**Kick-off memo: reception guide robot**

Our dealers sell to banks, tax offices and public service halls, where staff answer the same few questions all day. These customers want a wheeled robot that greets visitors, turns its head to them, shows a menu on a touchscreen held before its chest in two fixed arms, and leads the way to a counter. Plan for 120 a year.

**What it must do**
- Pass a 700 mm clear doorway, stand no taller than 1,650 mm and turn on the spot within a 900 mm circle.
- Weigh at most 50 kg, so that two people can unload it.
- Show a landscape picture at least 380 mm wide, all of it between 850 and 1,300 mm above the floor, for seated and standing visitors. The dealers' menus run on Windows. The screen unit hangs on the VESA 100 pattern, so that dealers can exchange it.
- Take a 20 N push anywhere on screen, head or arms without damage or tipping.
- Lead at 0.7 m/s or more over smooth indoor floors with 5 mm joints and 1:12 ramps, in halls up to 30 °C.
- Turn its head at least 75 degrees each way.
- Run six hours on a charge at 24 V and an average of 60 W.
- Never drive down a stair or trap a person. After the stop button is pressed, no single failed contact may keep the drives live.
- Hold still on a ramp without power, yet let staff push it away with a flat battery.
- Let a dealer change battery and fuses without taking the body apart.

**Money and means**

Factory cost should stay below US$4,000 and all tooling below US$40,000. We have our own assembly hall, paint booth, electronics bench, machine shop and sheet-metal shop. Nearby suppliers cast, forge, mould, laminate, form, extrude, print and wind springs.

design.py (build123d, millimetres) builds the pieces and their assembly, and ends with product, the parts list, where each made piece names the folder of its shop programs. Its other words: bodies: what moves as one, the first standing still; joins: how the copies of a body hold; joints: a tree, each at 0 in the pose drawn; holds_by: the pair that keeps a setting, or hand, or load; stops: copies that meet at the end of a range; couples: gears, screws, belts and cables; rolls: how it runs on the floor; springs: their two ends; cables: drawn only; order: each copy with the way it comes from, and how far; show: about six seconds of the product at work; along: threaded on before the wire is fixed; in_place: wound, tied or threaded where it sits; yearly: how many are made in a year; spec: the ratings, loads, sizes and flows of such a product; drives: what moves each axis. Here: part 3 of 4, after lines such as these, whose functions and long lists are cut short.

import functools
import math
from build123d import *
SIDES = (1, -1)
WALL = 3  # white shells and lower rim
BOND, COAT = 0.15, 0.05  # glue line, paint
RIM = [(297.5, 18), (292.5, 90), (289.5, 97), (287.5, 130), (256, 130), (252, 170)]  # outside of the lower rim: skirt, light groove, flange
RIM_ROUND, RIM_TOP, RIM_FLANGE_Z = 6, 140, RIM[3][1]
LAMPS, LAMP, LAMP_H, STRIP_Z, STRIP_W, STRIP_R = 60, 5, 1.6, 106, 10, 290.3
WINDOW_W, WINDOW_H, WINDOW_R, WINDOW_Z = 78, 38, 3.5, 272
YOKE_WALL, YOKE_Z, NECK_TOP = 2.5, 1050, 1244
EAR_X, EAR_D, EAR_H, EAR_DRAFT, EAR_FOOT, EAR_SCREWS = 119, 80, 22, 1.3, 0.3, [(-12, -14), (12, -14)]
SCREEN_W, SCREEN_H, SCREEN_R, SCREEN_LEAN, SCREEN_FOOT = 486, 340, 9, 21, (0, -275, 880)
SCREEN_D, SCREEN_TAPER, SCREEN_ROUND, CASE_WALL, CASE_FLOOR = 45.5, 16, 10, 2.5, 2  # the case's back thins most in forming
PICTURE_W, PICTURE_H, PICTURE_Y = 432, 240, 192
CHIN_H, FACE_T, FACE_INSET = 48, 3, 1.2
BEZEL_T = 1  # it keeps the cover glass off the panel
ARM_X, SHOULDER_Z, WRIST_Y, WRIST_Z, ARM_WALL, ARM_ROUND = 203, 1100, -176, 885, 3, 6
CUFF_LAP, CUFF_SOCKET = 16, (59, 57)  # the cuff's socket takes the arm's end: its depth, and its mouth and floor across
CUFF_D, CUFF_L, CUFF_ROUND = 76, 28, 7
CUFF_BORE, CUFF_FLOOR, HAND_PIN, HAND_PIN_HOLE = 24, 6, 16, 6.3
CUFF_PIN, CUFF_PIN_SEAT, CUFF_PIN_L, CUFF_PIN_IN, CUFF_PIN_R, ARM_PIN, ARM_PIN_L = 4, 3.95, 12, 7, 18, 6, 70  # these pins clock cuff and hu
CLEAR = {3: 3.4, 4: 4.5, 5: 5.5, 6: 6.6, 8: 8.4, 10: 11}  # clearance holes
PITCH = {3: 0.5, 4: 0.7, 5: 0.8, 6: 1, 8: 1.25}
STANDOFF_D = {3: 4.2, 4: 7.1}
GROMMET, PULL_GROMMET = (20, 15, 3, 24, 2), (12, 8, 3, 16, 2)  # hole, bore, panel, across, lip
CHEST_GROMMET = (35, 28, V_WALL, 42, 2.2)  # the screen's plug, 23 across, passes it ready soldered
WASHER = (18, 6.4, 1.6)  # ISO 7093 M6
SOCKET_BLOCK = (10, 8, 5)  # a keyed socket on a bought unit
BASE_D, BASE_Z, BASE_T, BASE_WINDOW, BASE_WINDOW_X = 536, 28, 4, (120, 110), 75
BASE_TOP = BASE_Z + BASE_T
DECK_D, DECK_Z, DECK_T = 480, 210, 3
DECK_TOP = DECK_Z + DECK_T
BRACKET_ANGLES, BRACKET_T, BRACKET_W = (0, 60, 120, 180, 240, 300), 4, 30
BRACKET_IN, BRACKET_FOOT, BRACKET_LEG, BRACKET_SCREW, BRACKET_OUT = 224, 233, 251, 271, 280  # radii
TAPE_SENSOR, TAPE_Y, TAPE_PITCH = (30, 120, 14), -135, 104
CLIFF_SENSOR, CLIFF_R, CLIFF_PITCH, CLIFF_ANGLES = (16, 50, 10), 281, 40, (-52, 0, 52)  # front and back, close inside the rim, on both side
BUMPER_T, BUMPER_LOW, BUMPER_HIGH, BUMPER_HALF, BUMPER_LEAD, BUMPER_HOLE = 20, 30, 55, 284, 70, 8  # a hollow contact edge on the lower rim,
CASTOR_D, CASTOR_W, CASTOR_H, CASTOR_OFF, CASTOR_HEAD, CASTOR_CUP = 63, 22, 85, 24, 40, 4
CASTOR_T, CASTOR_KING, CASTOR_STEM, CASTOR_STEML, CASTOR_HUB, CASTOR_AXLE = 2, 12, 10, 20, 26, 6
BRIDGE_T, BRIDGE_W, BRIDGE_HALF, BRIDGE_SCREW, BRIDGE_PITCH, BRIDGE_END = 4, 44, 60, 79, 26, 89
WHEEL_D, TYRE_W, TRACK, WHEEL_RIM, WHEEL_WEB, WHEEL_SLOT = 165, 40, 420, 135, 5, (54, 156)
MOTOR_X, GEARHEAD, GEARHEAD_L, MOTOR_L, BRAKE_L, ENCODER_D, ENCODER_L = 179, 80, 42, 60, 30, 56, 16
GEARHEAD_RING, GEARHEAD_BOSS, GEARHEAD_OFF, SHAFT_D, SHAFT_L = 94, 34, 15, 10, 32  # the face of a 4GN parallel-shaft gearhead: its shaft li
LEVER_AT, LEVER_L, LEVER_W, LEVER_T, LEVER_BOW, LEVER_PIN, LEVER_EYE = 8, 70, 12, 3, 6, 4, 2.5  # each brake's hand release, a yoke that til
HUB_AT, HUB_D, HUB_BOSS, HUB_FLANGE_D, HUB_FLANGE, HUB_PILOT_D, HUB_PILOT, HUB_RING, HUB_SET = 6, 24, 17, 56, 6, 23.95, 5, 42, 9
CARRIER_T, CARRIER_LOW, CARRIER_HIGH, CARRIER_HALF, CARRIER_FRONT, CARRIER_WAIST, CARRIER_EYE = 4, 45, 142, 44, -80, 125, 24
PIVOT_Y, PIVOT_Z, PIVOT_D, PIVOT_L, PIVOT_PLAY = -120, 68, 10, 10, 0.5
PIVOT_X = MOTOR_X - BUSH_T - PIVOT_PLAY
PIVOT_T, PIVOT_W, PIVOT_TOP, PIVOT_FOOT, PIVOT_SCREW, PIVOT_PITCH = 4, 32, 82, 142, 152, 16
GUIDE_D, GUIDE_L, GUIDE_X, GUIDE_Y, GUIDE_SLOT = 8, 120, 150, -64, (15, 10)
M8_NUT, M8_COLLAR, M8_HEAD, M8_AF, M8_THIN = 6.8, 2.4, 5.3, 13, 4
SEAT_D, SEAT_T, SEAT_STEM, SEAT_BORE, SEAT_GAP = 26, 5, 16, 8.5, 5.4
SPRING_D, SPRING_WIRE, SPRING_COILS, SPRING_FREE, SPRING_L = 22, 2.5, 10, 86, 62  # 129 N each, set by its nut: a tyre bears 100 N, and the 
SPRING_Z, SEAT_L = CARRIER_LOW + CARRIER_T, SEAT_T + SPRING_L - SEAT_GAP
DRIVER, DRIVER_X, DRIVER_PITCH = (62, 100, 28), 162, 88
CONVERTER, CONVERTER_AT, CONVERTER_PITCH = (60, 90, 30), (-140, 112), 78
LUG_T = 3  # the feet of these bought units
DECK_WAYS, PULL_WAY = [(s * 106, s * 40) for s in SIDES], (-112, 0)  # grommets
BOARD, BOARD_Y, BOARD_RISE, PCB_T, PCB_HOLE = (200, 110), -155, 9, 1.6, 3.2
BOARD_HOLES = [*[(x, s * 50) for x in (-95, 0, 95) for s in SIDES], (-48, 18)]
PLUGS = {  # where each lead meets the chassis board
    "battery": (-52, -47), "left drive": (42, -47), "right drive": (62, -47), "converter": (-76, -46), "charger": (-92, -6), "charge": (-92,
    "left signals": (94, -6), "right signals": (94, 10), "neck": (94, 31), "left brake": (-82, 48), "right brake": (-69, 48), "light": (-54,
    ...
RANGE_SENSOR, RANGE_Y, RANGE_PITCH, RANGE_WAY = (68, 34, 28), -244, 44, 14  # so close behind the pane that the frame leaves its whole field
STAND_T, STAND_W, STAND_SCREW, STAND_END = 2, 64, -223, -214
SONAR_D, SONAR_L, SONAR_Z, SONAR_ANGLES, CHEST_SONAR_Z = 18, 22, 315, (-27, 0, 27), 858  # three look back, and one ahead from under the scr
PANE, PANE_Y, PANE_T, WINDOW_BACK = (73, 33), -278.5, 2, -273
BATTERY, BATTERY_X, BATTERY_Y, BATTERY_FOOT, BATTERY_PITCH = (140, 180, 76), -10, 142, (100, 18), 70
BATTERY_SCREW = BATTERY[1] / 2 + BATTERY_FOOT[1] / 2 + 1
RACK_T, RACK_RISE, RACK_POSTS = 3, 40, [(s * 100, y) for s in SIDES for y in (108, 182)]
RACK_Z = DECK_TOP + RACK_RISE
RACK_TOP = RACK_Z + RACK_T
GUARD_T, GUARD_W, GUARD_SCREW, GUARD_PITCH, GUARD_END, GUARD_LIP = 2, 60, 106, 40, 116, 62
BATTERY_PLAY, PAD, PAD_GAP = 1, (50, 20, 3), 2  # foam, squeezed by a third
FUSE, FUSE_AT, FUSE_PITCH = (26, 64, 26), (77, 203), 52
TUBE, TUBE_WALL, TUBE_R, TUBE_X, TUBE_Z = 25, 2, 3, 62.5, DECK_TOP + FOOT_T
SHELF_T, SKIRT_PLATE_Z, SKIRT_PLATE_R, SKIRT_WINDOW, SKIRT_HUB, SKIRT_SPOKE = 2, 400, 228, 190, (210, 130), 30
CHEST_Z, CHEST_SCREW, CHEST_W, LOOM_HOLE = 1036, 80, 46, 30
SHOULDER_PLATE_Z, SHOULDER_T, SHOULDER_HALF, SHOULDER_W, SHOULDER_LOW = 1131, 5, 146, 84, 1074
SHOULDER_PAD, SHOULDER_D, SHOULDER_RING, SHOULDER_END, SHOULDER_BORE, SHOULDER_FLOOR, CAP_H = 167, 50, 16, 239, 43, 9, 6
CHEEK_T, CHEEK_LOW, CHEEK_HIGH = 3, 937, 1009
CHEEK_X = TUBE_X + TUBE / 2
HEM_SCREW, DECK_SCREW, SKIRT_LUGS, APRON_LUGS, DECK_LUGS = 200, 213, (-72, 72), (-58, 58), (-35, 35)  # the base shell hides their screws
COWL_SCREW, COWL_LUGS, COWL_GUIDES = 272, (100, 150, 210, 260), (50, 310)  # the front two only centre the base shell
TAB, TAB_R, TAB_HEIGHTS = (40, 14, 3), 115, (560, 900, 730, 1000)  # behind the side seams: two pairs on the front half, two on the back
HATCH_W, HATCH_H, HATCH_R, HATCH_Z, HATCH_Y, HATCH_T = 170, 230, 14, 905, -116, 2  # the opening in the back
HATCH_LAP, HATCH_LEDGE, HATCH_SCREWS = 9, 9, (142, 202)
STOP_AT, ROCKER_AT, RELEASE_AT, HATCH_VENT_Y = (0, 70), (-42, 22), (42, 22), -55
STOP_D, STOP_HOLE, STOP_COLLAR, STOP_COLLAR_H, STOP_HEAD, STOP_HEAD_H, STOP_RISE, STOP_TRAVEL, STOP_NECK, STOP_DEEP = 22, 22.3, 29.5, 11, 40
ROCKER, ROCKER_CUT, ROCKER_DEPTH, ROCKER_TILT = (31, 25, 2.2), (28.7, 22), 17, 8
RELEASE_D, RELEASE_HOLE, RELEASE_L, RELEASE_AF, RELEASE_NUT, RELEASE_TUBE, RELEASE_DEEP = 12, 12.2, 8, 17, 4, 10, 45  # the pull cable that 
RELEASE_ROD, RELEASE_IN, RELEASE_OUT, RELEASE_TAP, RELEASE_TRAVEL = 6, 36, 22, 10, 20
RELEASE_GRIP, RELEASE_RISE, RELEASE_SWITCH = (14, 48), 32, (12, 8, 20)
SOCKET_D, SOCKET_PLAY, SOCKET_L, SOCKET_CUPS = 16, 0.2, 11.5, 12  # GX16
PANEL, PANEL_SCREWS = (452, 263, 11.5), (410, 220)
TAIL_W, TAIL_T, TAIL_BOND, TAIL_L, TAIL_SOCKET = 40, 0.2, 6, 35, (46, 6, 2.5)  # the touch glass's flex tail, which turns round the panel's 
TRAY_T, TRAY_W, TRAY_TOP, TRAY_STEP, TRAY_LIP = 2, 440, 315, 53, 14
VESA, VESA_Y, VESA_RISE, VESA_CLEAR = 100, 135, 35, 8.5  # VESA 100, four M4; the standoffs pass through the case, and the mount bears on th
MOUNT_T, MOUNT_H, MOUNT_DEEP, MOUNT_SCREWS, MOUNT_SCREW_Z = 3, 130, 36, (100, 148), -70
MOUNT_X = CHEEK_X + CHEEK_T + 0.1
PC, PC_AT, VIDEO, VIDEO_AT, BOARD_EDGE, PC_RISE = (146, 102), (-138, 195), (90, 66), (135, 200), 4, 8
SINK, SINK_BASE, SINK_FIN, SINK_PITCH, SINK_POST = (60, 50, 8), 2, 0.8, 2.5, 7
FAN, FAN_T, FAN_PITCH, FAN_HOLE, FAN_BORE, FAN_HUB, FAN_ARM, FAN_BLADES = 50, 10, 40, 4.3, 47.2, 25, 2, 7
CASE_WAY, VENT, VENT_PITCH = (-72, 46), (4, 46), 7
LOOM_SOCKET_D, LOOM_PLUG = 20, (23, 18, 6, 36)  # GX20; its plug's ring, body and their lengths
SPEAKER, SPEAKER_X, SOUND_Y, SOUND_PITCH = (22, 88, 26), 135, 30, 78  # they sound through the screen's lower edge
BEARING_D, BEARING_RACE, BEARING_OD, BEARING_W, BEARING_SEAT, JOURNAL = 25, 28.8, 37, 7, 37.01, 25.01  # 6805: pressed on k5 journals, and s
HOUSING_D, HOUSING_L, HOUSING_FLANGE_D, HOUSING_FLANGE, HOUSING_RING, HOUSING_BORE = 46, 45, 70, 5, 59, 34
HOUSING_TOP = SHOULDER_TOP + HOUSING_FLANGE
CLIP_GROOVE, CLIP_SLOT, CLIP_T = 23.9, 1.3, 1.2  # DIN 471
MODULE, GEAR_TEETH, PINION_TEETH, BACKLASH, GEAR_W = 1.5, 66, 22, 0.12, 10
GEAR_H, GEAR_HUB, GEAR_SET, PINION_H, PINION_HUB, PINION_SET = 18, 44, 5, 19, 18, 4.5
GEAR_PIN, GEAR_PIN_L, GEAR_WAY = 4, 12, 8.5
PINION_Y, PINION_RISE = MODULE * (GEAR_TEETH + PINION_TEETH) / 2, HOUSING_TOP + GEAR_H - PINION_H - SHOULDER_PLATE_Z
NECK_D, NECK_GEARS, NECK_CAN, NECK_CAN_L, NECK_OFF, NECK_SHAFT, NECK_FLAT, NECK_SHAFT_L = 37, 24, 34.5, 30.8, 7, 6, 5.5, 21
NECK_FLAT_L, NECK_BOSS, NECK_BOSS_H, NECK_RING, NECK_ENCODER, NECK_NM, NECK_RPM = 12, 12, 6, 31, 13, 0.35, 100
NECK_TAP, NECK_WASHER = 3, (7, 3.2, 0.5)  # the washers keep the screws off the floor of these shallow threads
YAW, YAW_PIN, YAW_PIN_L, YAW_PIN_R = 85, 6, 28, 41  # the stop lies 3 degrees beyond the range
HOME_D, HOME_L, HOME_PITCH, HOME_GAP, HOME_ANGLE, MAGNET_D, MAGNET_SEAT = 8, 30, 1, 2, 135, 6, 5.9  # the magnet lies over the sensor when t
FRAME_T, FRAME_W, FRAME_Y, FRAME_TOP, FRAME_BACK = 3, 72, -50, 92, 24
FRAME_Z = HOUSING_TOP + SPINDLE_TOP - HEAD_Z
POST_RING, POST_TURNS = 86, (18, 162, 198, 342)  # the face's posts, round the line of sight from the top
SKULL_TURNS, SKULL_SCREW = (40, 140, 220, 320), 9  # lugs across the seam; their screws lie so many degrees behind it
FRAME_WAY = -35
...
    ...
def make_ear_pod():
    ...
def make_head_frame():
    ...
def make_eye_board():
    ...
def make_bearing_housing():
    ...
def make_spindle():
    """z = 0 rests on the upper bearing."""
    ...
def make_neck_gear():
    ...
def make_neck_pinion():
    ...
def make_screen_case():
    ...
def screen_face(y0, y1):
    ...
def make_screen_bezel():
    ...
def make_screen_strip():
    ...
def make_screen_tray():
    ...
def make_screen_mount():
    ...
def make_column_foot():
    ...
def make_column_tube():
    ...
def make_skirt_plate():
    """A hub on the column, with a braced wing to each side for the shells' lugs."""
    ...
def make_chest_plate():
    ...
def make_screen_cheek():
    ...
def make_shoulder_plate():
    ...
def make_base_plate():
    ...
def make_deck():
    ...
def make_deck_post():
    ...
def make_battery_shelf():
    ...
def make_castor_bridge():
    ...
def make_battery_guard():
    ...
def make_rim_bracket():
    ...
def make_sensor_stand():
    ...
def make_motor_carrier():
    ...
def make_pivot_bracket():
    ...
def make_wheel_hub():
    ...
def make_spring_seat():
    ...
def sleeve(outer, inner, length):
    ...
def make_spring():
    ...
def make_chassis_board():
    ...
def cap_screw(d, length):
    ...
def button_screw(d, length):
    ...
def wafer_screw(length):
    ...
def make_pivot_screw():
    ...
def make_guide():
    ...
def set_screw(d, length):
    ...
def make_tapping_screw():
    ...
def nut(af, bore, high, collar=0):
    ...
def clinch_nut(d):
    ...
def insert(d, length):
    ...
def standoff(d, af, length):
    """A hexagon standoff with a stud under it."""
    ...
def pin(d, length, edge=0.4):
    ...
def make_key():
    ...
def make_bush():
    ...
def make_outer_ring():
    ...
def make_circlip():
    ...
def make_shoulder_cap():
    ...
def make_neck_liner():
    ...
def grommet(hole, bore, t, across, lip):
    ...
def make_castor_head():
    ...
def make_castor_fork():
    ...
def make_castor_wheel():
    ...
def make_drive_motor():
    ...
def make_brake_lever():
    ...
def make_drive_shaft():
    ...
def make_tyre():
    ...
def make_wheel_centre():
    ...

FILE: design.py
def make_neck_motor():
    end = -NECK_GEARS - NECK_CAN_L
    with BuildPart() as motor:
        with Locations((0, -NECK_OFF)):
            Cylinder(NECK_D / 2, NECK_GEARS, align=DOWN)
            Cylinder(NECK_CAN / 2, -end, align=DOWN)
            with PolarLocations(NECK_RING / 2, 6, 30):
                Cylinder(1.5, NECK_TAP, align=DOWN, mode=CUT)
        Cylinder(NECK_BOSS / 2, NECK_BOSS_H, align=UP)
        holes([(0, 0)], NECK_SHAFT + 0.06, NECK_BOSS_H)
        with Locations((0, -NECK_OFF, end)):
            Cylinder(7, NECK_ENCODER, align=DOWN)  # the encoder's magnet
        with Locations((0, -NECK_OFF, end - 2.5)):
            Cylinder(NECK_CAN / 2 - 1, 1.6, align=DOWN)
            with Locations((0, -11)):
                Box(15, 6, 7, align=DOWN)
    return motor.part


def make_neck_shaft():
    with BuildPart() as shaft:
        with Locations((0, 0, NECK_SHAFT_L)):
            Cylinder(NECK_SHAFT / 2 - 0.01, NECK_SHAFT_L + NECK_BOSS_H - 0.1, align=DOWN)
        chamfer(shaft.edges().group_by(Axis.Z)[-1], 0.5)
        add(slab(-NECK_SHAFT, NECK_SHAFT, NECK_FLAT - NECK_SHAFT / 2, NECK_SHAFT, NECK_SHAFT_L - NECK_FLAT_L, NECK_SHAFT_L), mode=CUT)
    return shaft.part


def sockets(places):
    """Keyed sockets that end at these places."""
    with Locations(*places):
        Box(*SOCKET_BLOCK, align=DOWN)


def cased(size, pitch, screw, leads=(), fins=0):
    """A unit in a case, with a foot at each end."""
    wide, long, high = size
    with BuildPart() as unit:
        Box(wide, pitch - 12, high, align=UP)
        fillet(unit.edges().filter_by(Axis.Y).group_by(Axis.Z)[-1], 2)
        for k in range(fins):
            add(slab(5 * k, 5 * k + 3, -long, long, high - 8, high), mode=CUT)
        with BuildSketch():
            RectangleRounded(wide, long, 3)
        extrude(amount=LUG_T)
        holes([(0, s * pitch / 2) for s in SIDES], CLEAR[screw], LUG_T)
        if leads:
            sockets(leads)
    return unit.part


def make_battery():
    wide, long = BATTERY_FOOT
    with BuildPart() as battery:
        Box(*BATTERY, align=UP)
        fillet(battery.edges(), 4)
        with BuildSketch(), Locations((0, BATTERY[1] / 2)):
            RectangleRounded(wide, 2 * long, 5)
        extrude(amount=LUG_T)
        holes([(s * BATTERY_PITCH / 2, BATTERY_SCREW) for s in SIDES], CLEAR[4], LUG_T)
        sockets([Pos(p) * BACKWARD for p in BATTERY_LEADS])
    return battery.part


def make_battery_pad():
    with BuildPart() as pad:
        Box(*PAD, align=DOWN)
    return pad.part


def make_speaker():
    with BuildPart() as speaker:
        add(cased(SPEAKER, SOUND_PITCH, 3, [Pos(SPEAKER_LEAD) * Rot(0, -90, 0)]))
        with BuildSketch(Plane.YZ.offset(SPEAKER[0] / 2)), Locations((0, SPEAKER[2] / 2)):  # the cone
            SlotOverall(SOUND_PITCH - 20, SPEAKER[2] - 6)
        extrude(amount=-4, taper=50, mode=CUT)
    return speaker.part


def make_bumper():
    """Its ends are cut on the slant and capped, so that they stay within the robot's width."""
    (r0, z0), (r1, z1) = RIM[:2]
    low, high = (Vector(r0 + (r1 - r0) * (z - z0) / (z1 - z0) + BOND, z) for z in (BUMPER_LOW, BUMPER_HIGH))
    web = Vector(BUMPER_T - (BUMPER_HIGH - BUMPER_LOW) / 2, 0)
    with BuildPart() as edge:
        with BuildSketch(Plane.XZ):
            with BuildLine():
                Polyline(high + web, high, low, low + web)
                ThreePointArc(low + web, (low + high) / 2 + (BUMPER_T, 0), high + web)
            make_face()
        revolve(axis=Axis.Z)
        add(slab(-BUMPER_HALF, BUMPER_HALF, -400, 0, 0, RIM_TOP), mode=Mode.INTERSECT)
    return edge.part


def make_release_body():
    """z = 0 lies on the hatch's back."""
    with BuildPart() as body:
        with BuildSketch():
            RegularPolygon(RELEASE_AF / 2, 6, major_radius=False)
        extrude(amount=-RELEASE_NUT)
        Cylinder(RELEASE_D / 2, HATCH_T + RELEASE_L, align=UP)
        chamfer(body.edges().group_by(Axis.Z)[-1], 0.5)
        Cylinder(RELEASE_TUBE / 2, RELEASE_DEEP, align=DOWN)
        with Locations((0, RELEASE_SWITCH[1], -RELEASE_IN)):
            Box(*RELEASE_SWITCH, align=UP)
            with GridLocations(5, 0, 2, 1):
                Box(0.5, 2.8, RAISED, align=DOWN)
        holes([(0, 0)], RELEASE_ROD + 0.1, RELEASE_IN + 0.1)
        holes([(0, 0)], LEVER_EYE, RELEASE_DEEP)
    return body.part


def make_release_handle():
    across, long = RELEASE_GRIP
    with BuildPart() as handle:
        with Locations(Pos(0, 0, RELEASE_RISE) * LEFTWARD):
            Cylinder(across / 2, long)
        fillet(handle.edges().filter_by(GeomType.CIRCLE), across / 4)
        with Locations((0, 0, RELEASE_OUT - RELEASE_TAP)):
            Cylinder(across / 2 - 1, RELEASE_RISE - RELEASE_OUT + RELEASE_TAP, align=UP)
        holes([(0, 0)], RELEASE_ROD, RELEASE_OUT)
    return handle.part


def make_range_sensor():
    with BuildPart() as sensor:
        with BuildSketch():
            RectangleRounded(*RANGE_SENSOR[:2], 8)
        extrude(amount=RANGE_SENSOR[2])
        holes([(s * 8, 0, RANGE_SENSOR[2]) for s in SIDES], 8, 0.5)
        tapped([Pos(p) * FLIP for p in RANGE_HOLES], 3, 6)
        sockets([Pos(RANGE_LEAD) * FLIP])
    return sensor.part


def make_sonar():
    with BuildPart() as sonar:
        with Locations((0, 0, 0.1)):
            Cylinder(SONAR_D / 2 + 2, 1.4, align=UP)
            Cylinder(SONAR_D / 2 - 0.1, SONAR_L, align=DOWN)
        chamfer(sonar.edges().group_by(Axis.Z)[-1], 0.8)
    return sonar.part


def strip_radius(z):
    (r0, z0), (r1, z1) = RIM[2:4]
    return r0 + (r1 - r0) * (z - z0) / (z1 - z0) + BOND


def make_light_strip():
    low, high = STRIP_Z - STRIP_W / 2, STRIP_Z + STRIP_W / 2
    with BuildPart() as strip:
        revolve(Plane.XZ * outline([(strip_radius(low), low), (STRIP_R, low), (STRIP_R, high), (strip_radius(high), high)]), Axis.Z)
        with Locations((0, 0, STRIP_Z)), PolarLocations(STRIP_R + LAMP_H / 2 - 0.05, LAMPS):
            Box(LAMP_H, LAMP, LAMP)
    return strip.part


def make_panel():
    with BuildPart() as panel:
        Box(*PANEL, align=DOWN)
        tapped([Pos(x, y, -PANEL[2]) * FLIP for x, y in grid(*PANEL_SCREWS)], 3, 5)
        sockets([Pos(p) * FLIP for p in PANEL_LEADS])
        with Locations((0, PANEL[1] / 2 - TAIL_L - TAIL_SOCKET[1] / 2, -PANEL[2])):  # the touch controller's flex socket
            Box(*TAIL_SOCKET, align=DOWN)
    return panel.part


def make_touch_glass():
    with BuildPart() as glass:
        extrude(screen_face(CHIN_H + 0.2, SCREEN_H), FACE_T - BEZEL_T)
    return glass.part


def make_touch_tail():
    """As it lies, in the panel's coordinates: bonded behind the glass, round the panel's top edge, and into its socket."""
    edge, front = PANEL[1] / 2, BOND + BEZEL_T
    turn = front + PANEL[2] / 2
    with BuildPart() as tail:
        with BuildSketch(Plane.YZ):
            with Locations((edge, -PANEL[2] / 2)):
                Circle(turn)
                Circle(turn - TAIL_T, mode=CUT)
                Rectangle(2 * turn, 4 * turn, align=(Align.MAX, Align.CENTER), mode=CUT)
            for z, long in ((front, TAIL_BOND), (front - 2 * turn + TAIL_T, TAIL_L)):
                with Locations((edge, z)):
                    Rectangle(long, TAIL_T, align=Align.MAX)
        extrude(amount=TAIL_W / 2, both=True)
    return tail.part


def card(size, sink, leads):
    """A bought circuit board with its heat sink and sockets."""
    with BuildPart() as board:
        Box(*size, PCB_T, align=UP)
        holes(grid(size[0] - 2 * BOARD_EDGE, size[1] - 2 * BOARD_EDGE), PCB_HOLE, PCB_T)
        with Locations((0, 0, PCB_T)):
            Box(*sink[:2], SINK_BASE, align=UP)
            with GridLocations(SINK_PITCH, 0, round(sink[0] / SINK_PITCH), 1):
                Box(SINK_FIN, *sink[1:], align=UP)
        sockets(leads)
    return board.part


def make_computer():
    with BuildPart() as computer:
        add(card(PC, SINK, PC_LEADS))
        with Locations(*[(*p, PCB_T) for p in FAN_HOLES]):
            Box(SINK_POST, SINK_POST, SINK[2], align=UP)
        holes([(*p, PCB_T + SINK[2]) for p in FAN_HOLES], 3, SINK[2])
    return computer.part


def make_fan_frame():
    """It blows toward -z."""
    with BuildPart() as frame:
        with BuildSketch():
            RectangleRounded(FAN, FAN, 4)
            Circle(FAN_BORE / 2, mode=CUT)
        extrude(amount=FAN_T)
        Cylinder(FAN_HUB / 2, FAN_ARM, align=UP)
        with PolarLocations(FAN / 4, 3):
            Box(FAN / 2 - 1, 2 * FAN_ARM, FAN_ARM, align=UP)
        holes(FAN_HOLES, FAN_HOLE, FAN_T)
    return frame.part


def make_fan_rotor():
    low, high = FAN_ARM + 0.1, FAN_T - 0.5
    with BuildPart() as rotor:
        with Locations((0, 0, low)):
            Cylinder(FAN_HUB / 2, high - low, align=UP)
        with Locations((0, 0, (low + high) / 2)), PolarLocations(FAN_BORE / 3, FAN_BLADES):  # the blades are drawn flat
            Box(FAN_BORE / 3 - 2, FAN_T, 0.8, rotation=(35, 0, 0))
    return rotor.part


def make_camera():
    with BuildPart() as camera:
        Box(*CAMERA, PCB_T, align=UP)
        holes([(s * CAMERA_PITCH / 2, 0) for s in SIDES], PCB_HOLE, PCB_T)
        Box(12, 12, 6, align=UP)
        Cylinder(3.2, 11, align=UP)
        sockets([Pos(CAMERA_LEAD) * FLIP])
    return camera.part


def make_microphone_boot():
    """As it lies squeezed against the visor."""
    outside, bore, length = MIC_BOOT
    with BuildPart() as boot:
        add(sleeve(outside, bore, length + 2))
        split(bisect_by=Plane((0, 0, length), z_dir=(0, math.hypot(MIC_X, CAMERA_Z), PILLAR_L + PCB_T + length - FRAME_Y)), keep=Keep.BOTTOM)
    return boot.part

def make_stop_body():
    with BuildPart() as body:
        Cylinder(STOP_COLLAR / 2, STOP_COLLAR_H, align=UP)
        fillet(body.edges().group_by(Axis.Z)[-1], 1.2)
        Cylinder(STOP_D / 2, STOP_NECK, align=DOWN)
        holes([(0, 0, STOP_COLLAR_H)], 0.82 * STOP_D + 0.3, STOP_TRAVEL + 1)
    return body.part


def make_stop_head():
    with BuildPart() as head:
        with Locations((0, 0, STOP_RISE)):
            Cylinder(STOP_HEAD / 2, STOP_HEAD_H, align=DOWN)
            fillet(head.edges().group_by(Axis.Z)[-1], STOP_HEAD_H / 2)
            Cylinder(0.41 * STOP_D, STOP_RISE - STOP_COLLAR_H + 0.8, align=DOWN)
    return head.part


def make_stop_nut():
    with BuildPart() as part:
        with Locations((0, 0, -HATCH_T)):
            Cylinder(14.5, 6, align=DOWN)
        holes(ring(29, 12), 2.9, STOP_NECK)
        holes([(0, 0)], STOP_D, STOP_NECK)
    return part.part


def make_stop_contacts():
    with BuildPart() as contacts:
        with Locations((0, 0, -STOP_NECK)):
            Box(STOP_COLLAR, STOP_COLLAR, 6, align=DOWN)
        with Locations((0, 0, -STOP_DEEP)), GridLocations(10, 0, 2, 1):
            Box(9.7, 38, STOP_DEEP - STOP_NECK - 6, align=UP)
    return contacts.part


def make_switch_housing():
    long, wide = ROCKER_CUT[0] - 0.5, ROCKER_CUT[1] - 0.3
    with BuildPart() as housing:
        Box(*ROCKER, align=UP)
        fillet(housing.edges().filter_by(Axis.Z), 1)
        Box(long, wide, ROCKER_DEPTH, align=DOWN)
        for s in SIDES:  # snap wedges
            extrude(Plane.XZ * outline([(s * long / 2, -1), (s * (long / 2 + 0.7), -3.6), (s * long / 2, -11)]), 4.8, both=True)
        with Locations((0, 0, -5.6)):
            Box(long - 2, wide - 1.4, ROCKER_DEPTH, align=UP, mode=CUT)
        holes([ROCKER_PIVOT], 1.3, wide / 2 - 0.25)
        with Locations(*[(x, y, -ROCKER_DEPTH) for x, y in grid(10, 11, 5)]):
            Box(0.8, 6.3, 9, align=DOWN)
    return housing.part


def make_switch_rocker():
    r, slope = ROCKER_CUT[0] / 2 - 1.4, math.tan(math.radians(ROCKER_TILT))
    with BuildPart() as rocker:
        with BuildSketch(Plane(ROCKER_PIVOT * Rot(0, 0, ROCKER_TILT))):
            Circle(r)
            Polygon((0, 1.4), (-r, 1.4 + r * slope), (-r, -2), (r, -2), (r, 1.4 + r * slope), align=None, mode=Mode.INTERSECT)
        extrude(amount=ROCKER_CUT[1] / 2 - 1, both=True)
        with Locations(ROCKER_PIVOT):
            Cylinder(0.6, ROCKER_CUT[1] - 0.9)
    return rocker.part


def round_socket(d, pins):
    """A GX panel socket, whose flange lies behind the wall."""
    with BuildPart() as socket:
        Cylinder(d / 2, SOCKET_L, align=UP)
        Cylinder(d / 2 + 1.5, 2.5, align=DOWN)
        Cylinder(d / 2, 7.5, align=DOWN)
        holes([(0, 0, SOCKET_L)], d - 2.8, SOCKET_L - 1)
        with Locations(*[(x, y, -SOCKET_CUPS) for x, y in ring(d - 8.4, pins)]):
            Cylinder(1, SOCKET_CUPS + SOCKET_L - 2, align=UP)
    return socket.part


def make_screen_plug():
    """z = 0 lies on the socket's mouth."""
    collar, body, grip, length = LOOM_PLUG
    with BuildPart() as plug:
        with Locations((0, 0, -grip)):
            Cylinder(collar / 2, grip + 3, align=UP)
            Cylinder(body / 2, length, align=UP)
        chamfer(plug.edges().group_by(Axis.Z)[-1], 2)
        Cylinder(LOOM_SOCKET_D / 2, grip, align=DOWN, mode=CUT)
    return plug.part


# ---------------------------------------------------------------- where each copy lies
def spread(frame, places, turn=Location()):
    return [frame * Pos(p) * turn for p in places]


def level(z):
    return Pos(0, 0, z)


def turned(angles, place=Location()):
    return [Rot(0, 0, a) * place for a in angles]


HERE, PAIR = Location(), (0, 180)
DRIVES = turned(PAIR, DRIVE)
SWIVELS = [Pos(at.position) * level(CASTOR_H) * Rot(0, 0, 90) for at in CASTORS]
HINGES = [at * level(PIVOT_Z) * LEFTWARD for at in PIVOTS]  # z outward along the carrier's pivot
SPINDLE, PINION = level(HOUSING_TOP), NECK_MOTOR * Rot(0, 0, 90)
BEARINGS = [SPINDLE * level(-BEARING_W), SPINDLE * level(-HOUSING_L)]
BOARD_AT, PACK = Pos(0, BOARD_Y, DECK_TOP + BOARD_RISE) * HALF_TURN, Pos(BATTERY_X, BATTERY_Y, RACK_TOP)
CUFFS = [Pos(s * ARM_X, WRIST_Y, WRIST_Z) * FORWARD for s in SIDES]
HANDS = [Pos(s * ARM_X, WRIST_Y - CUFF_L, WRIST_Z) for s in SIDES]
UPRIGHT, TRAY, BEHIND = HEAD * Pos(0, FRAME_Y, 0) * FORWARD, SCREEN * level(-PANEL[2]), HATCH * level(-HATCH_T)
CARDS, SPEAKERS, CASE_BACK = TRAY * level(-TRAY_T - PC_RISE), SCREEN * level(-TRAY_T - PC_RISE), SCREEN * level(-SCREEN_D)
INLET, COMPUTER = CASE_BACK * Pos(*CASE_WAY, CASE_FLOOR) * FLIP, CARDS * Pos(PC_AT) * FLIP
LUG_FEET = [  # on the plate, z away from the lug, with the plate's thickness
    *[(at, SHELF_T) for at in turned(SKIRT_TURNS, Pos(0, -HEM_SCREW, SKIRT_PLATE_Z + SHELF_T) * FLIP) + turned(APRON_TURNS, Pos(0, -HEM_SCREW, SKIRT_PLATE_Z))],
    *[(at, DECK_T) for at in turned(DECK_TURNS, Pos(0, -DECK_SCREW, DECK_TOP) * FLIP)],
    *[(at, SHELF_T) for at in turned(PAIR, Pos(0, -CHEST_SCREW, CHEST_Z + SHELF_T) * FLIP)],
]
APRON_SEATS, DOOR_SEATS = turned(APRON_TURNS, APRON_SEAT) + turned(DECK_TURNS, DECK_SEAT), [HALF_TURN * at for at in DOOR_HOLES]

AT = {
    "Base plate": [level(BASE_Z)],
    "Castor bridge": [at * level(BASE_TOP) for at in CASTORS],
    "Bridge screw": [p for at in CASTORS for p in spread(at * level(BASE_TOP + BRIDGE_T), BRIDGE_FEET)],
    **dict.fromkeys(("Castor head", "Castor fork", "Castor wheel"), SWIVELS),
    "Castor nut": [at * level(BRIDGE_T) for at in SWIVELS],
    "Rim bracket": turned(BRACKET_ANGLES),
    "Bracket screw": turned(BRACKET_ANGLES, Pos(0, -BRACKET_FOOT, BASE_TOP + BRACKET_T)),
    "Tape sensor": [Pos(0, TAPE_Y, BASE_Z) * Rot(0, 0, 90) * FLIP],
    "Tape sensor screw": spread(level(BASE_Z - LUG_T), TAPE_FEET, FLIP),
    "Cliff sensor": [at * level(BASE_Z) * Rot(0, 0, 90) * FLIP for at in CLIFFS],
    "Cliff sensor screw": [p for at in CLIFFS for p in spread(at * level(BASE_Z - LUG_T), CLIFF_FEET, FLIP)],
    "Deck post": spread(level(BASE_TOP), POSTS + END_POSTS),
    "Post screw": spread(level(BASE_Z), POSTS + END_POSTS, FLIP) + spread(level(DECK_TOP), END_POSTS),
    "Guide": spread(level(BASE_Z), GUIDES, FLIP),
    "Guide nut": spread(level(BASE_TOP), GUIDES),
    "Pivot bracket": PIVOTS,
    "Pivot bracket screw": [p for at in PIVOTS for p in spread(at * level(BASE_TOP + PIVOT_T), PIVOT_FEET)],
    "Motor carrier": [HERE],
    "Bush": [at * level(MOTOR_X) * FLIP for at in HINGES],
    "Pivot screw": [at * level(PIVOT_X + PIVOT_L) for at in HINGES],
    "Pivot nut": [at * level(PIVOT_X - PIVOT_T) * FLIP for at in HINGES],
    **dict.fromkeys(("Drive motor", "Drive shaft"), DRIVES),
    "Brake lever": [at * LEVER_PIVOT for at in DRIVES],
    "Motor screw": [p for at in DRIVES for p in spread(at * level(CARRIER_T), GEARHEAD_HOLES)],
    "Key": [at * KEY_SEAT for at in DRIVES],
    "Wheel hub": [at * level(HUB_AT) for at in DRIVES],
    "Hub set screw": [at * Pos(0, SHAFT_D / 2 + 8, HUB_AT + HUB_SET) * BACKWARD for at in DRIVES],
    **dict.fromkeys(("Wheel centre", "Tyre"), [at * level(TRACK / 2 - MOTOR_X) for at in DRIVES]),
    "Wheel screw": [p for at in DRIVES for p in spread(at * level(HUB_AT + HUB_BOSS + HUB_FLANGE + WHEEL_WEB), HUB_HOLES)],
    "Spring": spread(level(SPRING_Z), GUIDES),
    **dict.fromkeys(("Spring seat", "Spring nut"), spread(level(SPRING_Z + SPRING_L + SEAT_T), GUIDES)),
    "Deck": [level(DECK_Z)],
    "Clinch nut": spread(level(DECK_Z), UNIT_FEET + STAND_FEET + RACK_POSTS, FLIP),
    "Board standoff": spread(level(DECK_Z), BOARD_FEET),
    "Deck grommet": spread(level(DECK_TOP), DECK_WAYS),
    "Pull grommet": [Pos(*PULL_WAY, DECK_TOP)],
    "Motor driver": turned(PAIR, Pos(DRIVER_X, 0, DECK_TOP)),
    "Converter": [Pos(*CONVERTER_AT, DECK_TOP)],
    "Unit screw": spread(level(DECK_TOP + LUG_T), UNIT_FEET),
    "Chassis board": [BOARD_AT],
    "Board screw": spread(BOARD_AT * level(PCB_T), BOARD_HOLES),
    "Sensor stand": [HERE],
    "Stand screw": spread(level(DECK_TOP + STAND_T), STAND_FEET),
    "Range sensor": [Pos(0, RANGE_Y, WINDOW_Z) * FORWARD, SCREEN * LIP],
    "Range sensor screw": [Pos(s * RANGE_PITCH / 2, RANGE_Y + STAND_T, WINDOW_Z) * BACKWARD for s in SIDES],
    "Shelf post": spread(level(DECK_TOP), RACK_POSTS),
    "Battery shelf": [level(RACK_Z)],
    "Shelf nut": spread(level(RACK_Z), GUARD_FEET + BATTERY_FEET + FUSE_FEET, FLIP),
    "Shelf screw": spread(level(RACK_TOP), RACK_POSTS),
    "Battery guard": [PACK * HALF_TURN],
    "Battery pad": [PACK * Pos(0, -GUARD_LIP - PAD[1] / 2 - 2, BATTERY[2] + PAD_GAP)],
    "Guard screw": spread(level(RACK_TOP + GUARD_T), GUARD_FEET),
    "Fuse holder": [Pos(*FUSE_AT, RACK_TOP)],
    "Fuse screw": spread(level(RACK_TOP + LUG_T), FUSE_FEET),
    "Battery": [PACK],
    "Battery screw": spread(level(RACK_TOP + LUG_T), BATTERY_FEET),
    "Column foot": [level(DECK_TOP)],
    "Column tube": spread(level(TUBE_Z), TUBES),
    "Skirt plate": [level(SKIRT_PLATE_Z)],
    "Chest plate": [level(CHEST_Z)],
    "Screen cheek": [Pos(CHEEK_X, 0), Pos(-CHEEK_X - CHEEK_T, 0)],
    "Shoulder plate": [HERE],
    "Cheek nut": [Pos(s * CHEEK_X, p.Y, p.Z) * Rot(0, -s * 90, 0) for s in SIDES for p in MOUNT_HOLES],
    "Column screw": spread(level(TUBE_Z), POSTS),
    "Loom grommet": [level(SKIRT_PLATE_Z + SHELF_T), level(CHEST_Z + SHELF_T)],
    "Skirt lug": turned(SKIRT_TURNS),
    "Apron lug": turned(APRON_TURNS),
    "Deck lug": turned(DECK_TURNS),
    "Chest lug": turned(PAIR),
    "Lug insert": [at for at, _ in LUG_FEET],
    "Lug screw": [at * level(t) for at, t in LUG_FEET],
    **dict.fromkeys(("Bearing housing", "Spindle", "Neck gear"), [SPINDLE]),
    **dict.fromkeys(("Bearing outer ring", "Bearing inner ring"), BEARINGS),
    "Housing screw": spread(SPINDLE, HOUSING_HOLES),
    "Gear pin": turned(PAIR, SPINDLE * Pos(GEAR_HUB / 2 - 0.5 - GEAR_PIN_L, 0, GEAR_SET) * LEFTWARD),
    "Stop pin": [SPINDLE * Pos(0, -YAW_PIN_R, GEAR_H - YAW_PIN_L)],
    "Home magnet": [SPINDLE * Pos(*HOME, GEAR_H - GEAR_W)],
    "Home sensor": [SPINDLE * Pos(*HOME, GEAR_H - GEAR_W - HOME_GAP - HOME_L)],
    "Home nut": [Pos(*HOME, SHOULDER_PLATE_Z) * FLIP],
    "Circlip": [SPINDLE * level(-HOUSING_L - CLIP_T - 0.05)],
    "Neck motor": [NECK_MOTOR],
    "Neck shaft": [PINION],
    "Neck washer": spread(NECK_MOTOR * level(SHOULDER_T), NECK_HOLES),
    "Neck motor screw": spread(NECK_MOTOR * level(SHOULDER_T + NECK_WASHER[2]), NECK_HOLES),
    "Neck pinion": [PINION * level(PINION_RISE)],
    "Pinion set screw": [PINION * Pos(0, NECK_FLAT - NECK_SHAFT / 2 + 6, PINION_RISE + PINION_SET) * BACKWARD],
    **dict.fromkeys(("Lower rim", "Bumper", "Light strip", "Base shell", "Front apron", "Window frame", "Torso front", "Chest panel", "Shoulder cover"), [HERE]),
    **dict.fromkeys(("Rear apron", "Door frame", "Battery door", "Torso back", "Hatch frame"), [HALF_TURN]),
    "Rim screw": turned(BRACKET_ANGLES, Pos(0, -BRACKET_SCREW, RIM_FLANGE_Z)),
    "Base lug": turned(COWL_LUGS + COWL_GUIDES),
    "Base insert": spread(level(RIM_FLANGE_Z + COAT), COWL_FEET, FLIP),
    "Base screw": spread(level(RIM_FLANGE_Z - WALL), COWL_FEET, FLIP),
    "Shell insert": turned(COWL_LUGS, COWL_SEAT),
    "Shell screw": turned(COWL_LUGS, COWL_HOLE * level(COAT)),
    "Window pane": [Pos(0, PANE_Y + PANE_T - BOND, WINDOW_Z) * FORWARD],
    "Sonar": [*[HALF_TURN * at for at in SONARS], CHEST_SONAR * level(BOND)],
    "Charge socket": [HALF_TURN * inside(SOCKET_SEAT) * level(-COAT)],
    "Socket nut": [HALF_TURN * SOCKET_SEAT * level(COAT)],
    "Door insert": [inside(at) for at in DOOR_SEATS],
    "Door screw": [at * level(COAT) for at in DOOR_SEATS],
    "Apron insert": [inside(at) for at in APRON_SEATS],
    "Apron screw": [at * level(COAT) for at in APRON_SEATS],
    "Skirt insert": turned(SKIRT_TURNS, inside(SKIRT_SEAT)),
    "Skirt screw": turned(SKIRT_TURNS, SKIRT_SEAT * level(COAT)),
    "Seam tab": [on_skin(z, s * 90, -WALL - 2 * COAT) for z in TAB_HEIGHTS for s in SIDES],
    "Chest grommet": [CHEST_WAY],
    "Chest insert": [Rot(0, 0, a) * at for a in PAIR for at in (inside(CHEST_SEAT), inside(YOKE_SEAT, YOKE_WALL))],
    "Chest screw": turned(PAIR, CHEST_SEAT * level(COAT)),
    "Cover screw": [at * level(COAT) for at in YOKE_HOLES],
    "Hatch": [HATCH],
    "Hatch insert": spread(BEHIND, grid(*HATCH_SCREWS)),
    "Hatch screw": spread(HATCH, grid(*HATCH_SCREWS)),
    **dict.fromkeys(("Stop body", "Stop head", "Stop nut", "Stop contacts"), [HATCH * Pos(STOP_AT)]),
    **dict.fromkeys(("Main switch housing", "Main switch rocker"), [HATCH * Pos(ROCKER_AT)]),
    "Release body": [BEHIND * Pos(RELEASE_AT)],
    "Release rod": [BEHIND * Pos(*RELEASE_AT, -RELEASE_IN)],
    **dict.fromkeys(("Release nut", "Release handle"), [HATCH * Pos(RELEASE_AT)]),
    **dict.fromkeys(("Screen case", "Screen tray", "Screen mount"), [SCREEN]),
    **dict.fromkeys(("Screen bezel", "Screen strip"), [SCREEN * level(BOND)]),
    **dict.fromkeys(("Display panel", "Touch tail"), [SCREEN * Pos(0, PICTURE_Y)]),
    "Touch glass": [SCREEN * level(BOND + BEZEL_T)],
    "Panel screw": spread(TRAY * level(-TRAY_T), PANEL_HOLES, FLIP),
    "Card standoff": spread(TRAY, PC_HOLES, FLIP) + spread(SCREEN, SOUND_HOLES, FLIP),
    "Vesa standoff": spread(TRAY, VESA_HOLES, FLIP),
    "Case standoff": spread(TRAY, CASE_HOLES, FLIP),
    "Computer": [COMPUTER],
    **dict.fromkeys(("Fan frame", "Fan rotor"), [COMPUTER * level(PCB_T + SINK[2])]),
    "Fan screw": spread(COMPUTER * level(PCB_T + SINK[2] + FAN_T), FAN_HOLES),
    "Video board": [CARDS * Pos(VIDEO_AT) * FLIP],
    "Card screw": spread(CARDS * level(-PCB_T), PC_HOLES, FLIP),
    "Speaker": spread(SPEAKERS, [(s * SPEAKER_X, SOUND_Y) for s in SIDES], FLIP * Rot(0, 0, 90)),
    "Sound screw": spread(SPEAKERS * level(-LUG_T), SOUND_HOLES, FLIP),
    "Screen socket": [INLET],
    "Screen socket nut": [INLET * level(CASE_FLOOR)],
    "Screen plug": [INLET * level(SOCKET_L)],
    "Case screw": spread(CASE_BACK, CASE_HOLES, FLIP),
    "Vesa screw": spread(TRAY * level(-VESA_RISE - MOUNT_T), VESA_HOLES, FLIP),
    "Lip screw": spread(SCREEN * LIP * level(-MOUNT_T), RANGE_HOLES, FLIP),
    "Mount screw": [Pos(s * (MOUNT_X + MOUNT_T), p.Y, p.Z) * Rot(0, s * 90, 0) for s in SIDES for p in MOUNT_HOLES],
    **dict.fromkeys(("Shoulder pad", "Arm hub"), SHOULDERS),
    "Arm": [Pos(s * ARM_X, 0) for s in SIDES],
    "Arm pin": [Pos(s * ARM_X, -ARM_PIN_L / 2, SHOULDER_Z) * BACKWARD for s in SIDES],
    "Arm screw": [p for at in SHOULDERS for p in spread(at * level(SHOULDER_FLOOR), ARM_HOLES)],
    "Shoulder cap": [at * level(SHOULDER_END - SHOULDER_PAD) for at in SHOULDERS],
    "Cuff": CUFFS,
    "Cuff pin": [at * Pos(0, CUFF_PIN_R, CUFF_LAP + CUFF_PIN_IN - CUFF_PIN_L) for at in CUFFS],
    "Hand": HANDS,
    "Hand insert": [at * BACKWARD for at in HANDS],
    "Hand washer": [at * level(CUFF_L - CUFF_FLOOR) * FLIP for at in CUFFS],
    "Hand screw": [at * level(CUFF_L - CUFF_FLOOR - WASHER[2]) * FLIP for at in CUFFS],
    **dict.fromkeys(("Head frame", "Head front", "Head back", "Visor", "Eye lens"), [HEAD]),
    "Frame screw": spread(HEAD * level(FRAME_Z + FRAME_T), SPINDLE_HOLES),
    "Neck liner": [HEAD * level(FRAME_Z + FRAME_T)],
    "Head grommet": [UPRIGHT * Pos(0, FRAME_WAY)],
    "Pillar": spread(UPRIGHT, PILLARS),
    "Eye board": [UPRIGHT * Pos(0, EYE_BOARD_Z, PILLAR_L)],
    "Camera": [UPRIGHT * Pos(0, CAMERA_Z, PILLAR_L)],
    "Microphone boot": [UPRIGHT * Pos(x, z, PILLAR_L + PCB_T) * Rot(0, 0, -math.degrees(math.atan2(x, z))) for x, z in MICS],
    "Pillar screw": spread(UPRIGHT * level(PILLAR_L + PCB_T), PILLARS),
    "Face post": [HEAD * Rot(0, a, 0) for a in POST_TURNS],
    "Face screw": spread(UPRIGHT * level(-FRAME_T), FACE_POSTS, FLIP),
    "Ear pod": [HEAD * at * level(EAR_FOOT) for at in EARS],
    "Ear screw": [HEAD * at for at in EAR_HOLES],
    "Skull lug": [HEAD * Rot(0, a, 0) for a in SKULL_TURNS],
    "Skull screw": [HEAD * Rot(0, a, 0) * SKULL_HOLE * level(COAT) for a in SKULL_TURNS],
}


def laid(name, piece):
    return [place * piece for place in AT[name]]


if __name__ == "__main__":
    tapping_screw, shell_screw, lock_nut = make_tapping_screw(), wafer_screw(10), nut(M8_AF, 8, M8_NUT, M8_COLLAR)
    assembly = Compound(children=[
        *laid("Base plate", make_base_plate()),  # Base plate
        *laid("Castor bridge", make_castor_bridge()),  # Castor bridge
        *laid("Bridge screw", cap_screw(4, 8)),  # Bridge screw
        *laid("Castor head", make_castor_head()),  # Castor head
        *laid("Castor fork", make_castor_fork()),  # Castor fork
        *laid("Castor wheel", make_castor_wheel()),  # Castor wheel
        *laid("Castor nut", nut(16, CASTOR_STEM, 8.4, 3)),  # Castor nut
        *laid("Rim bracket", make_rim_bracket()),  # Rim bracket
        *laid("Bracket screw", cap_screw(4, 8)),  # Bracket screw
        *laid("Tape sensor", cased(TAPE_SENSOR, TAPE_PITCH, 4)),  # Tape sensor
        *laid("Tape sensor screw", cap_screw(4, 8)),  # Tape sensor screw
        *laid("Cliff sensor", cased(CLIFF_SENSOR, CLIFF_PITCH, 4)),  # Cliff sensor
        *laid("Cliff sensor screw", cap_screw(4, 8)),  # Cliff sensor screw
        *laid("Deck post", make_deck_post()),  # Deck post
        *laid("Post screw", cap_screw(6, 16)),  # Post screw
        *laid("Guide", make_guide()),  # Guide
        *laid("Guide nut", nut(M8_AF, GUIDE_D, M8_NUT)),  # Guide nut
        *laid("Pivot bracket", make_pivot_bracket()),  # Pivot bracket
        *laid("Pivot bracket screw", cap_screw(5, 8)),  # Pivot bracket screw
        *laid("Motor carrier", make_motor_carrier()),  # Motor carrier
        *laid("Bush", make_bush()),  # Bush
        *laid("Pivot screw", make_pivot_screw()),  # Pivot screw
        *laid("Pivot nut", lock_nut),  # Pivot nut
        *laid("Drive motor", make_drive_motor()),  # Drive motor
        *laid("Drive shaft", make_drive_shaft()),  # Drive shaft
        *laid("Brake lever", make_brake_lever()),  # Brake lever
        *laid("Motor screw", cap_screw(5, 12)),  # Motor screw
        *laid("Key", make_key()),  # Key
        *laid("Wheel hub", make_wheel_hub()),  # Wheel hub
        *laid("Hub set screw", set_screw(4, 8)),  # Hub set screw
        *laid("Wheel centre", make_wheel_centre()),  # Wheel centre
        *laid("Tyre", make_tyre()),  # Tyre
        *laid("Wheel screw", cap_screw(5, 12)),  # Wheel screw
        *laid("Spring", make_spring()),  # Spring
        *laid("Spring seat", make_spring_seat()),  # Spring seat
        *laid("Spring nut", lock_nut),  # Spring nut
        *laid("Deck", make_deck()),  # Deck
        *laid("Clinch nut", clinch_nut(4)),  # Clinch nut
        *laid("Board standoff", sleeve(STANDOFF_D[3], 3, DECK_T + BOARD_RISE)),  # Board standoff
        *laid("Deck grommet", grommet(*GROMMET)),  # Deck grommet
        *laid("Pull grommet", grommet(*PULL_GROMMET)),  # Pull grommet
        *laid("Motor driver", cased(DRIVER, DRIVER_PITCH, 4, DRIVER_LEADS, 5)),  # Motor driver
        *laid("Converter", cased(CONVERTER, CONVERTER_PITCH, 4, CONVERTER_LEADS, 5)),  # Converter
        *laid("Unit screw", cap_screw(4, 8)),  # Unit screw
        *laid("Chassis board", make_chassis_board()),  # Chassis board
        *laid("Board screw", cap_screw(3, 6)),  # Board screw
        *laid("Sensor stand", make_sensor_stand()),  # Sensor stand
        *laid("Stand screw", cap_screw(4, 8)),  # Stand screw
        *laid("Range sensor", make_range_sensor()),  # Range sensor
        *laid("Range sensor screw", cap_screw(3, 6)),  # Range sensor screw
        *laid("Shelf post", standoff(4, 7, RACK_RISE)),  # Shelf post
        *laid("Battery shelf", make_battery_shelf()),  # Battery shelf
        *laid("Shelf nut", clinch_nut(4)),  # Shelf nut
        *laid("Shelf screw", cap_screw(4, 8)),  # Shelf screw
        *laid("Battery guard", make_battery_guard()),  # Battery guard
        *laid("Battery pad", make_battery_pad()),  # Battery pad
        *laid("Guard screw", cap_screw(4, 8)),  # Guard screw
        *laid("Fuse holder", cased(FUSE, FUSE_PITCH, 4, FUSE_LEADS)),  # Fuse holder
        *laid("Fuse screw", cap_screw(4, 8)),  # Fuse screw
        *laid("Battery", make_battery()),  # Battery
        *laid("Battery screw", cap_screw(4, 8)),  # Battery screw
        *laid("Column foot", make_column_foot()),  # Column foot
        *laid("Column tube", make_column_tube()),  # Column tube
        *laid("Skirt plate", make_skirt_plate()),  # Skirt plate
        *laid("Chest plate", make_chest_plate()),  # Chest plate
        *laid("Screen cheek", make_screen_cheek()),  # Screen cheek
        *laid("Shoulder plate", make_shoulder_plate()),  # Shoulder plate
        *laid("Cheek nut", clinch_nut(6)),  # Cheek nut
        *laid("Column screw", cap_screw(6, 20)),  # Column screw
        *laid("Loom grommet", grommet(LOOM_HOLE, 24, SHELF_T, 35, 2.2)),  # Loom grommet
        *laid("Skirt lug", make_skirt_lug()),  # Skirt lug
        *laid("Apron lug", make_apron_lug()),  # Apron lug
        *laid("Deck lug", make_deck_lug()),  # Deck lug
        *laid("Chest lug", make_chest_lug()),  # Chest lug
        *laid("Lug insert", insert(4, 6)),  # Lug insert
        *laid("Lug screw", cap_screw(4, 8)),  # Lug screw
        *laid("Bearing housing", make_bearing_housing()),  # Bearing housing
        *laid("Bearing outer ring", make_outer_ring()),  # Bearing outer ring
        *laid("Bearing inner ring", sleeve(BEARING_RACE, BEARING_D, BEARING_W)),  # Bearing inner ring
        *laid("Housing screw", cap_screw(4, 10)),  # Housing screw
        *laid("Spindle", make_spindle()),  # Spindle

        *laid("Neck gear", make_neck_gear()),  # Neck gear
        *laid("Gear pin", pin(GEAR_PIN, GEAR_PIN_L)),  # Gear pin
        *laid("Stop pin", pin(YAW_PIN, YAW_PIN_L)),  # Stop pin
        *laid("Home magnet", pin(MAGNET_D, GEAR_W, 0.2)),  # Home magnet
        *laid("Home sensor", pin(HOME_D, HOME_L)),  # Home sensor
        *laid("Home nut", nut(M8_AF, HOME_D, M8_THIN)),  # Home nut
        *laid("Circlip", make_circlip()),  # Circlip
        *laid("Neck motor", make_neck_motor()),  # Neck motor
        *laid("Neck shaft", make_neck_shaft()),  # Neck shaft
        *laid("Neck washer", sleeve(*NECK_WASHER)),  # Neck washer
        *laid("Neck motor screw", cap_screw(3, 8)),  # Neck motor screw
        *laid("Neck pinion", make_neck_pinion()),  # Neck pinion
        *laid("Pinion set screw", set_screw(3, 6)),  # Pinion set screw
        *laid("Lower rim", make_lower_rim()),  # Lower rim
        *laid("Rim screw", cap_screw(4, 8)),  # Rim screw
        *laid("Bumper", make_bumper()),  # Bumper
        *laid("Light strip", make_light_strip()),  # Light strip
        *laid("Base shell", make_base_shell()),  # Base shell
        *laid("Base lug", make_base_lug()),  # Base lug
        *laid("Base insert", insert(4, 6)),  # Base insert
        *laid("Base screw", cap_screw(4, 8)),  # Base screw
        *laid("Shell insert", insert(4, 6)),  # Shell insert
        *laid("Shell screw", shell_screw),  # Shell screw
        *laid("Front apron", make_front_apron()),  # Front apron
        *laid("Window frame", make_window_frame()),  # Window frame
        *laid("Window pane", make_window_pane()),  # Window pane
        *laid("Rear apron", make_rear_apron()),  # Rear apron
        *laid("Sonar", make_sonar()),  # Sonar
        *laid("Charge socket", round_socket(SOCKET_D, 2)),  # Charge socket
        *laid("Socket nut", nut(18, SOCKET_D, 2)),  # Socket nut
        *laid("Door frame", make_door_frame()),  # Door frame
        *laid("Door insert", insert(4, 6)),  # Door insert
        *laid("Battery door", make_battery_door()),  # Battery door
        *laid("Door screw", button_screw(4, 10)),  # Door screw
        *laid("Apron insert", insert(4, 6)),  # Apron insert
        *laid("Apron screw", shell_screw),  # Apron screw
        *laid("Torso front", make_torso_front()),  # Torso front
        *laid("Chest panel", make_chest_panel()),  # Chest panel
        *laid("Chest grommet", grommet(*CHEST_GROMMET)),  # Chest grommet
        *laid("Torso back", make_torso_back()),  # Torso back
        *laid("Skirt insert", insert(4, 6)),  # Skirt insert
        *laid("Skirt screw", shell_screw),  # Skirt screw
        *laid("Seam tab", make_seam_tab()),  # Seam tab
        *laid("Chest insert", insert(4, 6)),  # Chest insert
        *laid("Chest screw", shell_screw),  # Chest screw
        *laid("Hatch frame", make_hatch_frame()),  # Hatch frame
        *laid("Hatch insert", insert(4, 6)),  # Hatch insert
        *laid("Hatch", make_hatch()),  # Hatch
        *laid("Hatch screw", button_screw(4, 8)),  # Hatch screw
        *laid("Stop body", make_stop_body()),  # Stop body
        *laid("Stop head", make_stop_head()),  # Stop head
        *laid("Stop nut", make_stop_nut()),  # Stop nut
        *laid("Stop contacts", make_stop_contacts()),  # Stop contacts
        *laid("Main switch housing", make_switch_housing()),  # Main switch housing
        *laid("Main switch rocker", make_switch_rocker()),  # Main switch rocker
        *laid("Release body", make_release_body()),  # Release body
        *laid("Release rod", pin(RELEASE_ROD, RELEASE_IN + HATCH_T + RELEASE_OUT)),  # Release rod
        *laid("Release nut", nut(RELEASE_AF, RELEASE_D, RELEASE_NUT)),  # Release nut
        *laid("Release handle", make_release_handle()),  # Release handle
        *laid("Shoulder cover", make_shoulder_cover()),  # Shoulder cover
        *laid("Cover screw", shell_screw),  # Cover screw
        *laid("Screen case", make_screen_case()),  # Screen case
        *laid("Screen tray", make_screen_tray()),  # Screen tray
        *laid("Card standoff", sleeve(STANDOFF_D[3], 3, TRAY_T + PC_RISE)),  # Card standoff
        *laid("Vesa standoff", sleeve(STANDOFF_D[4], 4, VESA_RISE)),  # Vesa standoff
        *laid("Case standoff", sleeve(STANDOFF_D[4], 4, SCREEN_D - CASE_FLOOR - PANEL[2])),  # Case standoff
        *laid("Display panel", make_panel()),  # Display panel
        *laid("Touch glass", make_touch_glass()),  # Touch glass
        *laid("Touch tail", make_touch_tail()),  # Touch tail
        *laid("Panel screw", cap_screw(3, 6)),  # Panel screw
        *laid("Computer", make_computer()),  # Computer
        *laid("Fan frame", make_fan_frame()),  # Fan frame
        *laid("Fan rotor", make_fan_rotor()),  # Fan rotor
        *laid("Fan screw", button_screw(3, 16)),  # Fan screw
        *laid("Video board", card(VIDEO, (20, 20, 8), VIDEO_LEADS)),  # Video board
        *laid("Card screw", cap_screw(3, 6)),  # Card screw
        *laid("Speaker", make_speaker()),  # Speaker
        *laid("Sound screw", cap_screw(3, 8)),  # Sound screw
        *laid("Screen socket", round_socket(LOOM_SOCKET_D, 10)),  # Screen socket
        *laid("Screen socket nut", nut(23, LOOM_SOCKET_D, 2)),  # Screen socket nut
        *laid("Screen plug", make_screen_plug()),  # Screen plug
        *laid("Case screw", shell_screw),  # Case screw
        *laid("Screen bezel", make_screen_bezel()),  # Screen bezel
        *laid("Screen strip", make_screen_strip()),  # Screen strip
        *laid("Screen mount", make_screen_mount()),  # Screen mount
        *laid("Vesa screw", cap_screw(4, 12)),  # Vesa screw
        *laid("Lip screw", cap_screw(3, 8)),  # Lip screw
        *laid("Mount screw", cap_screw(6, 10)),  # Mount screw
        *laid("Shoulder pad", make_shoulder_pad()),  # Shoulder pad
        *laid("Arm", make_arm()),  # Arm
        *laid("Arm hub", make_arm_hub()),  # Arm hub
        *laid("Arm pin", pin(ARM_PIN, ARM_PIN_L)),  # Arm pin
        *laid("Arm screw", cap_screw(5, 35)),  # Arm screw
        *laid("Shoulder cap", make_shoulder_cap()),  # Shoulder cap
        *laid("Cuff", make_cuff()),  # Cuff
        *laid("Cuff pin", pin(CUFF_PIN, CUFF_PIN_L)),  # Cuff pin
        *laid("Hand", make_hand()),  # Hand
        *laid("Hand insert", insert(6, 10)),  # Hand insert
        *laid("Hand washer", sleeve(*WASHER)),  # Hand washer
        *laid("Hand screw", cap_screw(6, 16)),  # Hand screw
        *laid("Head frame", make_head_frame()),  # Head frame
        *laid("Frame screw", cap_screw(4, 10)),  # Frame screw
        *laid("Neck liner", make_neck_liner()),  # Neck liner
        *laid("Head grommet", grommet(*GROMMET)),  # Head grommet
        *laid("Pillar", standoff(3, 5.5, PILLAR_L)),  # Pillar
        *laid("Eye board", make_eye_board()),  # Eye board
        *laid("Camera", make_camera()),  # Camera
        *laid("Microphone boot", make_microphone_boot()),  # Microphone boot
        *laid("Pillar screw", button_screw(3, 6)),  # Pillar screw
        *laid("Head front", make_head_front()),  # Head front
        *laid("Visor", make_visor()),  # Visor
        *laid("Eye lens", make_eye_lens()),  # Eye lens
        *laid("Face post", make_face_post()),  # Face post
        *laid("Face screw", tapping_screw),  # Face screw
        *laid("Ear pod", make_ear_pod()),  # Ear pod
        *laid("Ear screw", tapping_screw),  # Ear screw
        *laid("Skull lug", make_skull_lug()),  # Skull lug
        *laid("Head back", make_head_back()),  # Head back
        *laid("Skull screw", tapping_screw),  # Skull screw
    ])


# ---------------------------------------------------------------- the product's description
def xyz(point):
    return [round(v, 2) + 0 for v in Vector(point)]


def spot(name, point=(0, 0, 0), copy=1):
    """A point of that copy, in the product's coordinates."""
    return (AT[name][copy - 1] * Pos(point)).position


def way(name, direction=(0, 0, 1), copy=1):
    return [round(v, 4) + 0 for v in spot(name, direction, copy) - spot(name, copy=copy)]


def each(*names):
    return [f"{name}-{k + 1}" for name in names for k in range(len(AT[name]))]


def share(part, parts, *names):
    """The copies of these pieces that belong to one of several like groups."""
    return [copy for name in names for copy in each(name)[(part - 1) * len(AT[name]) // parts:part * len(AT[name]) // parts]]


def made(material, finish, *names):
    return {name: {"folder": name.lower().replace(" ", "_"), "material": material, "finish": finish} for name in names}


def standard(code, *names):
    return {name: {"bought": code} for name in names}


def unit(title, material, finish, grams, threads=(), **more):
    return {"bought": title, "material": material, "finish": finish, "grams": grams, **({"threads": list(threads)} if threads else {}), **more}


def thread(d, at, z0, z1, male=False, pitch=None):
    return {"male": male, "d": d, "pitch": pitch or PITCH[d], "from": xyz((*at, z0)), "to": xyz((*at, z1))}


def join(first, second, how):
    """Each copy of the first to its share of the second's."""
    ours, theirs = each(first), each(*second) if isinstance(second, tuple) else each(second)
    return [[copy, theirs[k * len(theirs) // len(ours)], how] for k, copy in enumerate(ours)]


def put(copies, direction=(0, 0, 1), travel=60):
    return {"put": copies, "from": list(direction), "travel": travel}


def fit(copies, sense=1, travel=40):
    """Steps that bring these copies in along their own axes."""
    ways = {}
    for copy in copies:
        name, number = copy.rsplit("-", 1)
        ways.setdefault(tuple(way(name, (0, 0, sense), int(number))), []).append(copy)
    return [put(alike, direction, travel) for direction, alike in ways.items()]


def group(name, first, steps, direction=(0, 0, 1), travel=60):
    return [{"group": name, "steps": [{"put": first}, *steps]}, put([f"@{name}"], direction, travel)]


def lugs(copies, direction=(0, 0, 1)):
    """Steps that set each lug's inserts, and stand it on its plate."""
    return [step for copy in copies for step in group(copy.lower(), [copy], fit([ours for ours, theirs, _ in INSERTS if theirs == copy]), direction, 15)]


def cable(d, *points, finish="black rubber"):
    """A cable through these points; one that isn't on the frame comes with its body's name."""
    bodies = [p[0] if isinstance(p, list) else "frame" for p in points]
    places = [Vector(p[1] if isinstance(p, list) else p) for p in points]
    runs = [(b - a).normalized() for a, b in zip(places, places[1:])]
    ways = [(a + b).normalized() for a, b in zip([runs[0], *runs], [*runs, runs[-1]])]
    return {"d": d, "finish": finish, "through": [[body, xyz(p), xyz(w)] for body, p, w in zip(bodies, places, ways)]}


def leave(name, point, rise, copy=1, direction=(0, 0, 1)):
    """A socket of that copy, and a point straight out from it."""
    return [spot(name, point, copy), spot(name, Vector(point) + Vector(direction) * rise, copy)]


def plug(name, rise=30, shift=0):
    x, y = PLUGS[name]
    return leave("Chassis board", (x + shift, y, PCB_T), rise)


def riser(k, *heights):
    """Points of the k-th lead in the loom between the column's tubes."""
    return [(*(polar(8, 45 * k) if k < 8 else (4 * (k - 8), 0)), z) for z in heights]


def drop(k, shift, *heights):
    """Points of a lead through the k-th grommet of the deck."""
    return [(DECK_WAYS[k][0] + shift, DECK_WAYS[k][1], z) for z in heights]


def round_deck(angle, side):
    """Up between the lower rim's lip and the deck's edge."""
    return [(Rot(0, 0, angle) * Pos(side * x, -y, z)).position for x, y, z in ((24, 250, 100), (27, 244, 125), (32, 243, 155), (42, 242, 190), (44, 242, 230))]


def from_cliff(k, side):
    """From the k-th cliff sensor up through the base plate, past the rim's bracket."""
    return [*leave("Cliff sensor", (0, 0, 0), -25, k), (CLIFFS[k - 1] * Pos(side * 18, 18, 80)).position]


def release_way():
    """From the handle's guide down beside the column and through the deck, to the right brake's lever."""
    x, y = PULL_WAY
    down = [(-44, 32, 898), (-52, 24, 800), (-92, 22, 580), (x - 6, y + 4, SKIRT_PLATE_Z), (x, y, DECK_TOP + 27), (x, y, DECK_Z - 2), ["carrier", (x + 12, y, 180)]]
    return [*leave("Release body", (0, 0, -RELEASE_DEEP), -14), *down, *[["right brake lever", p] for p in leave("Brake lever", (0, LEVER_L, LEVER_T / 2), 8, 2)[::-1]]]
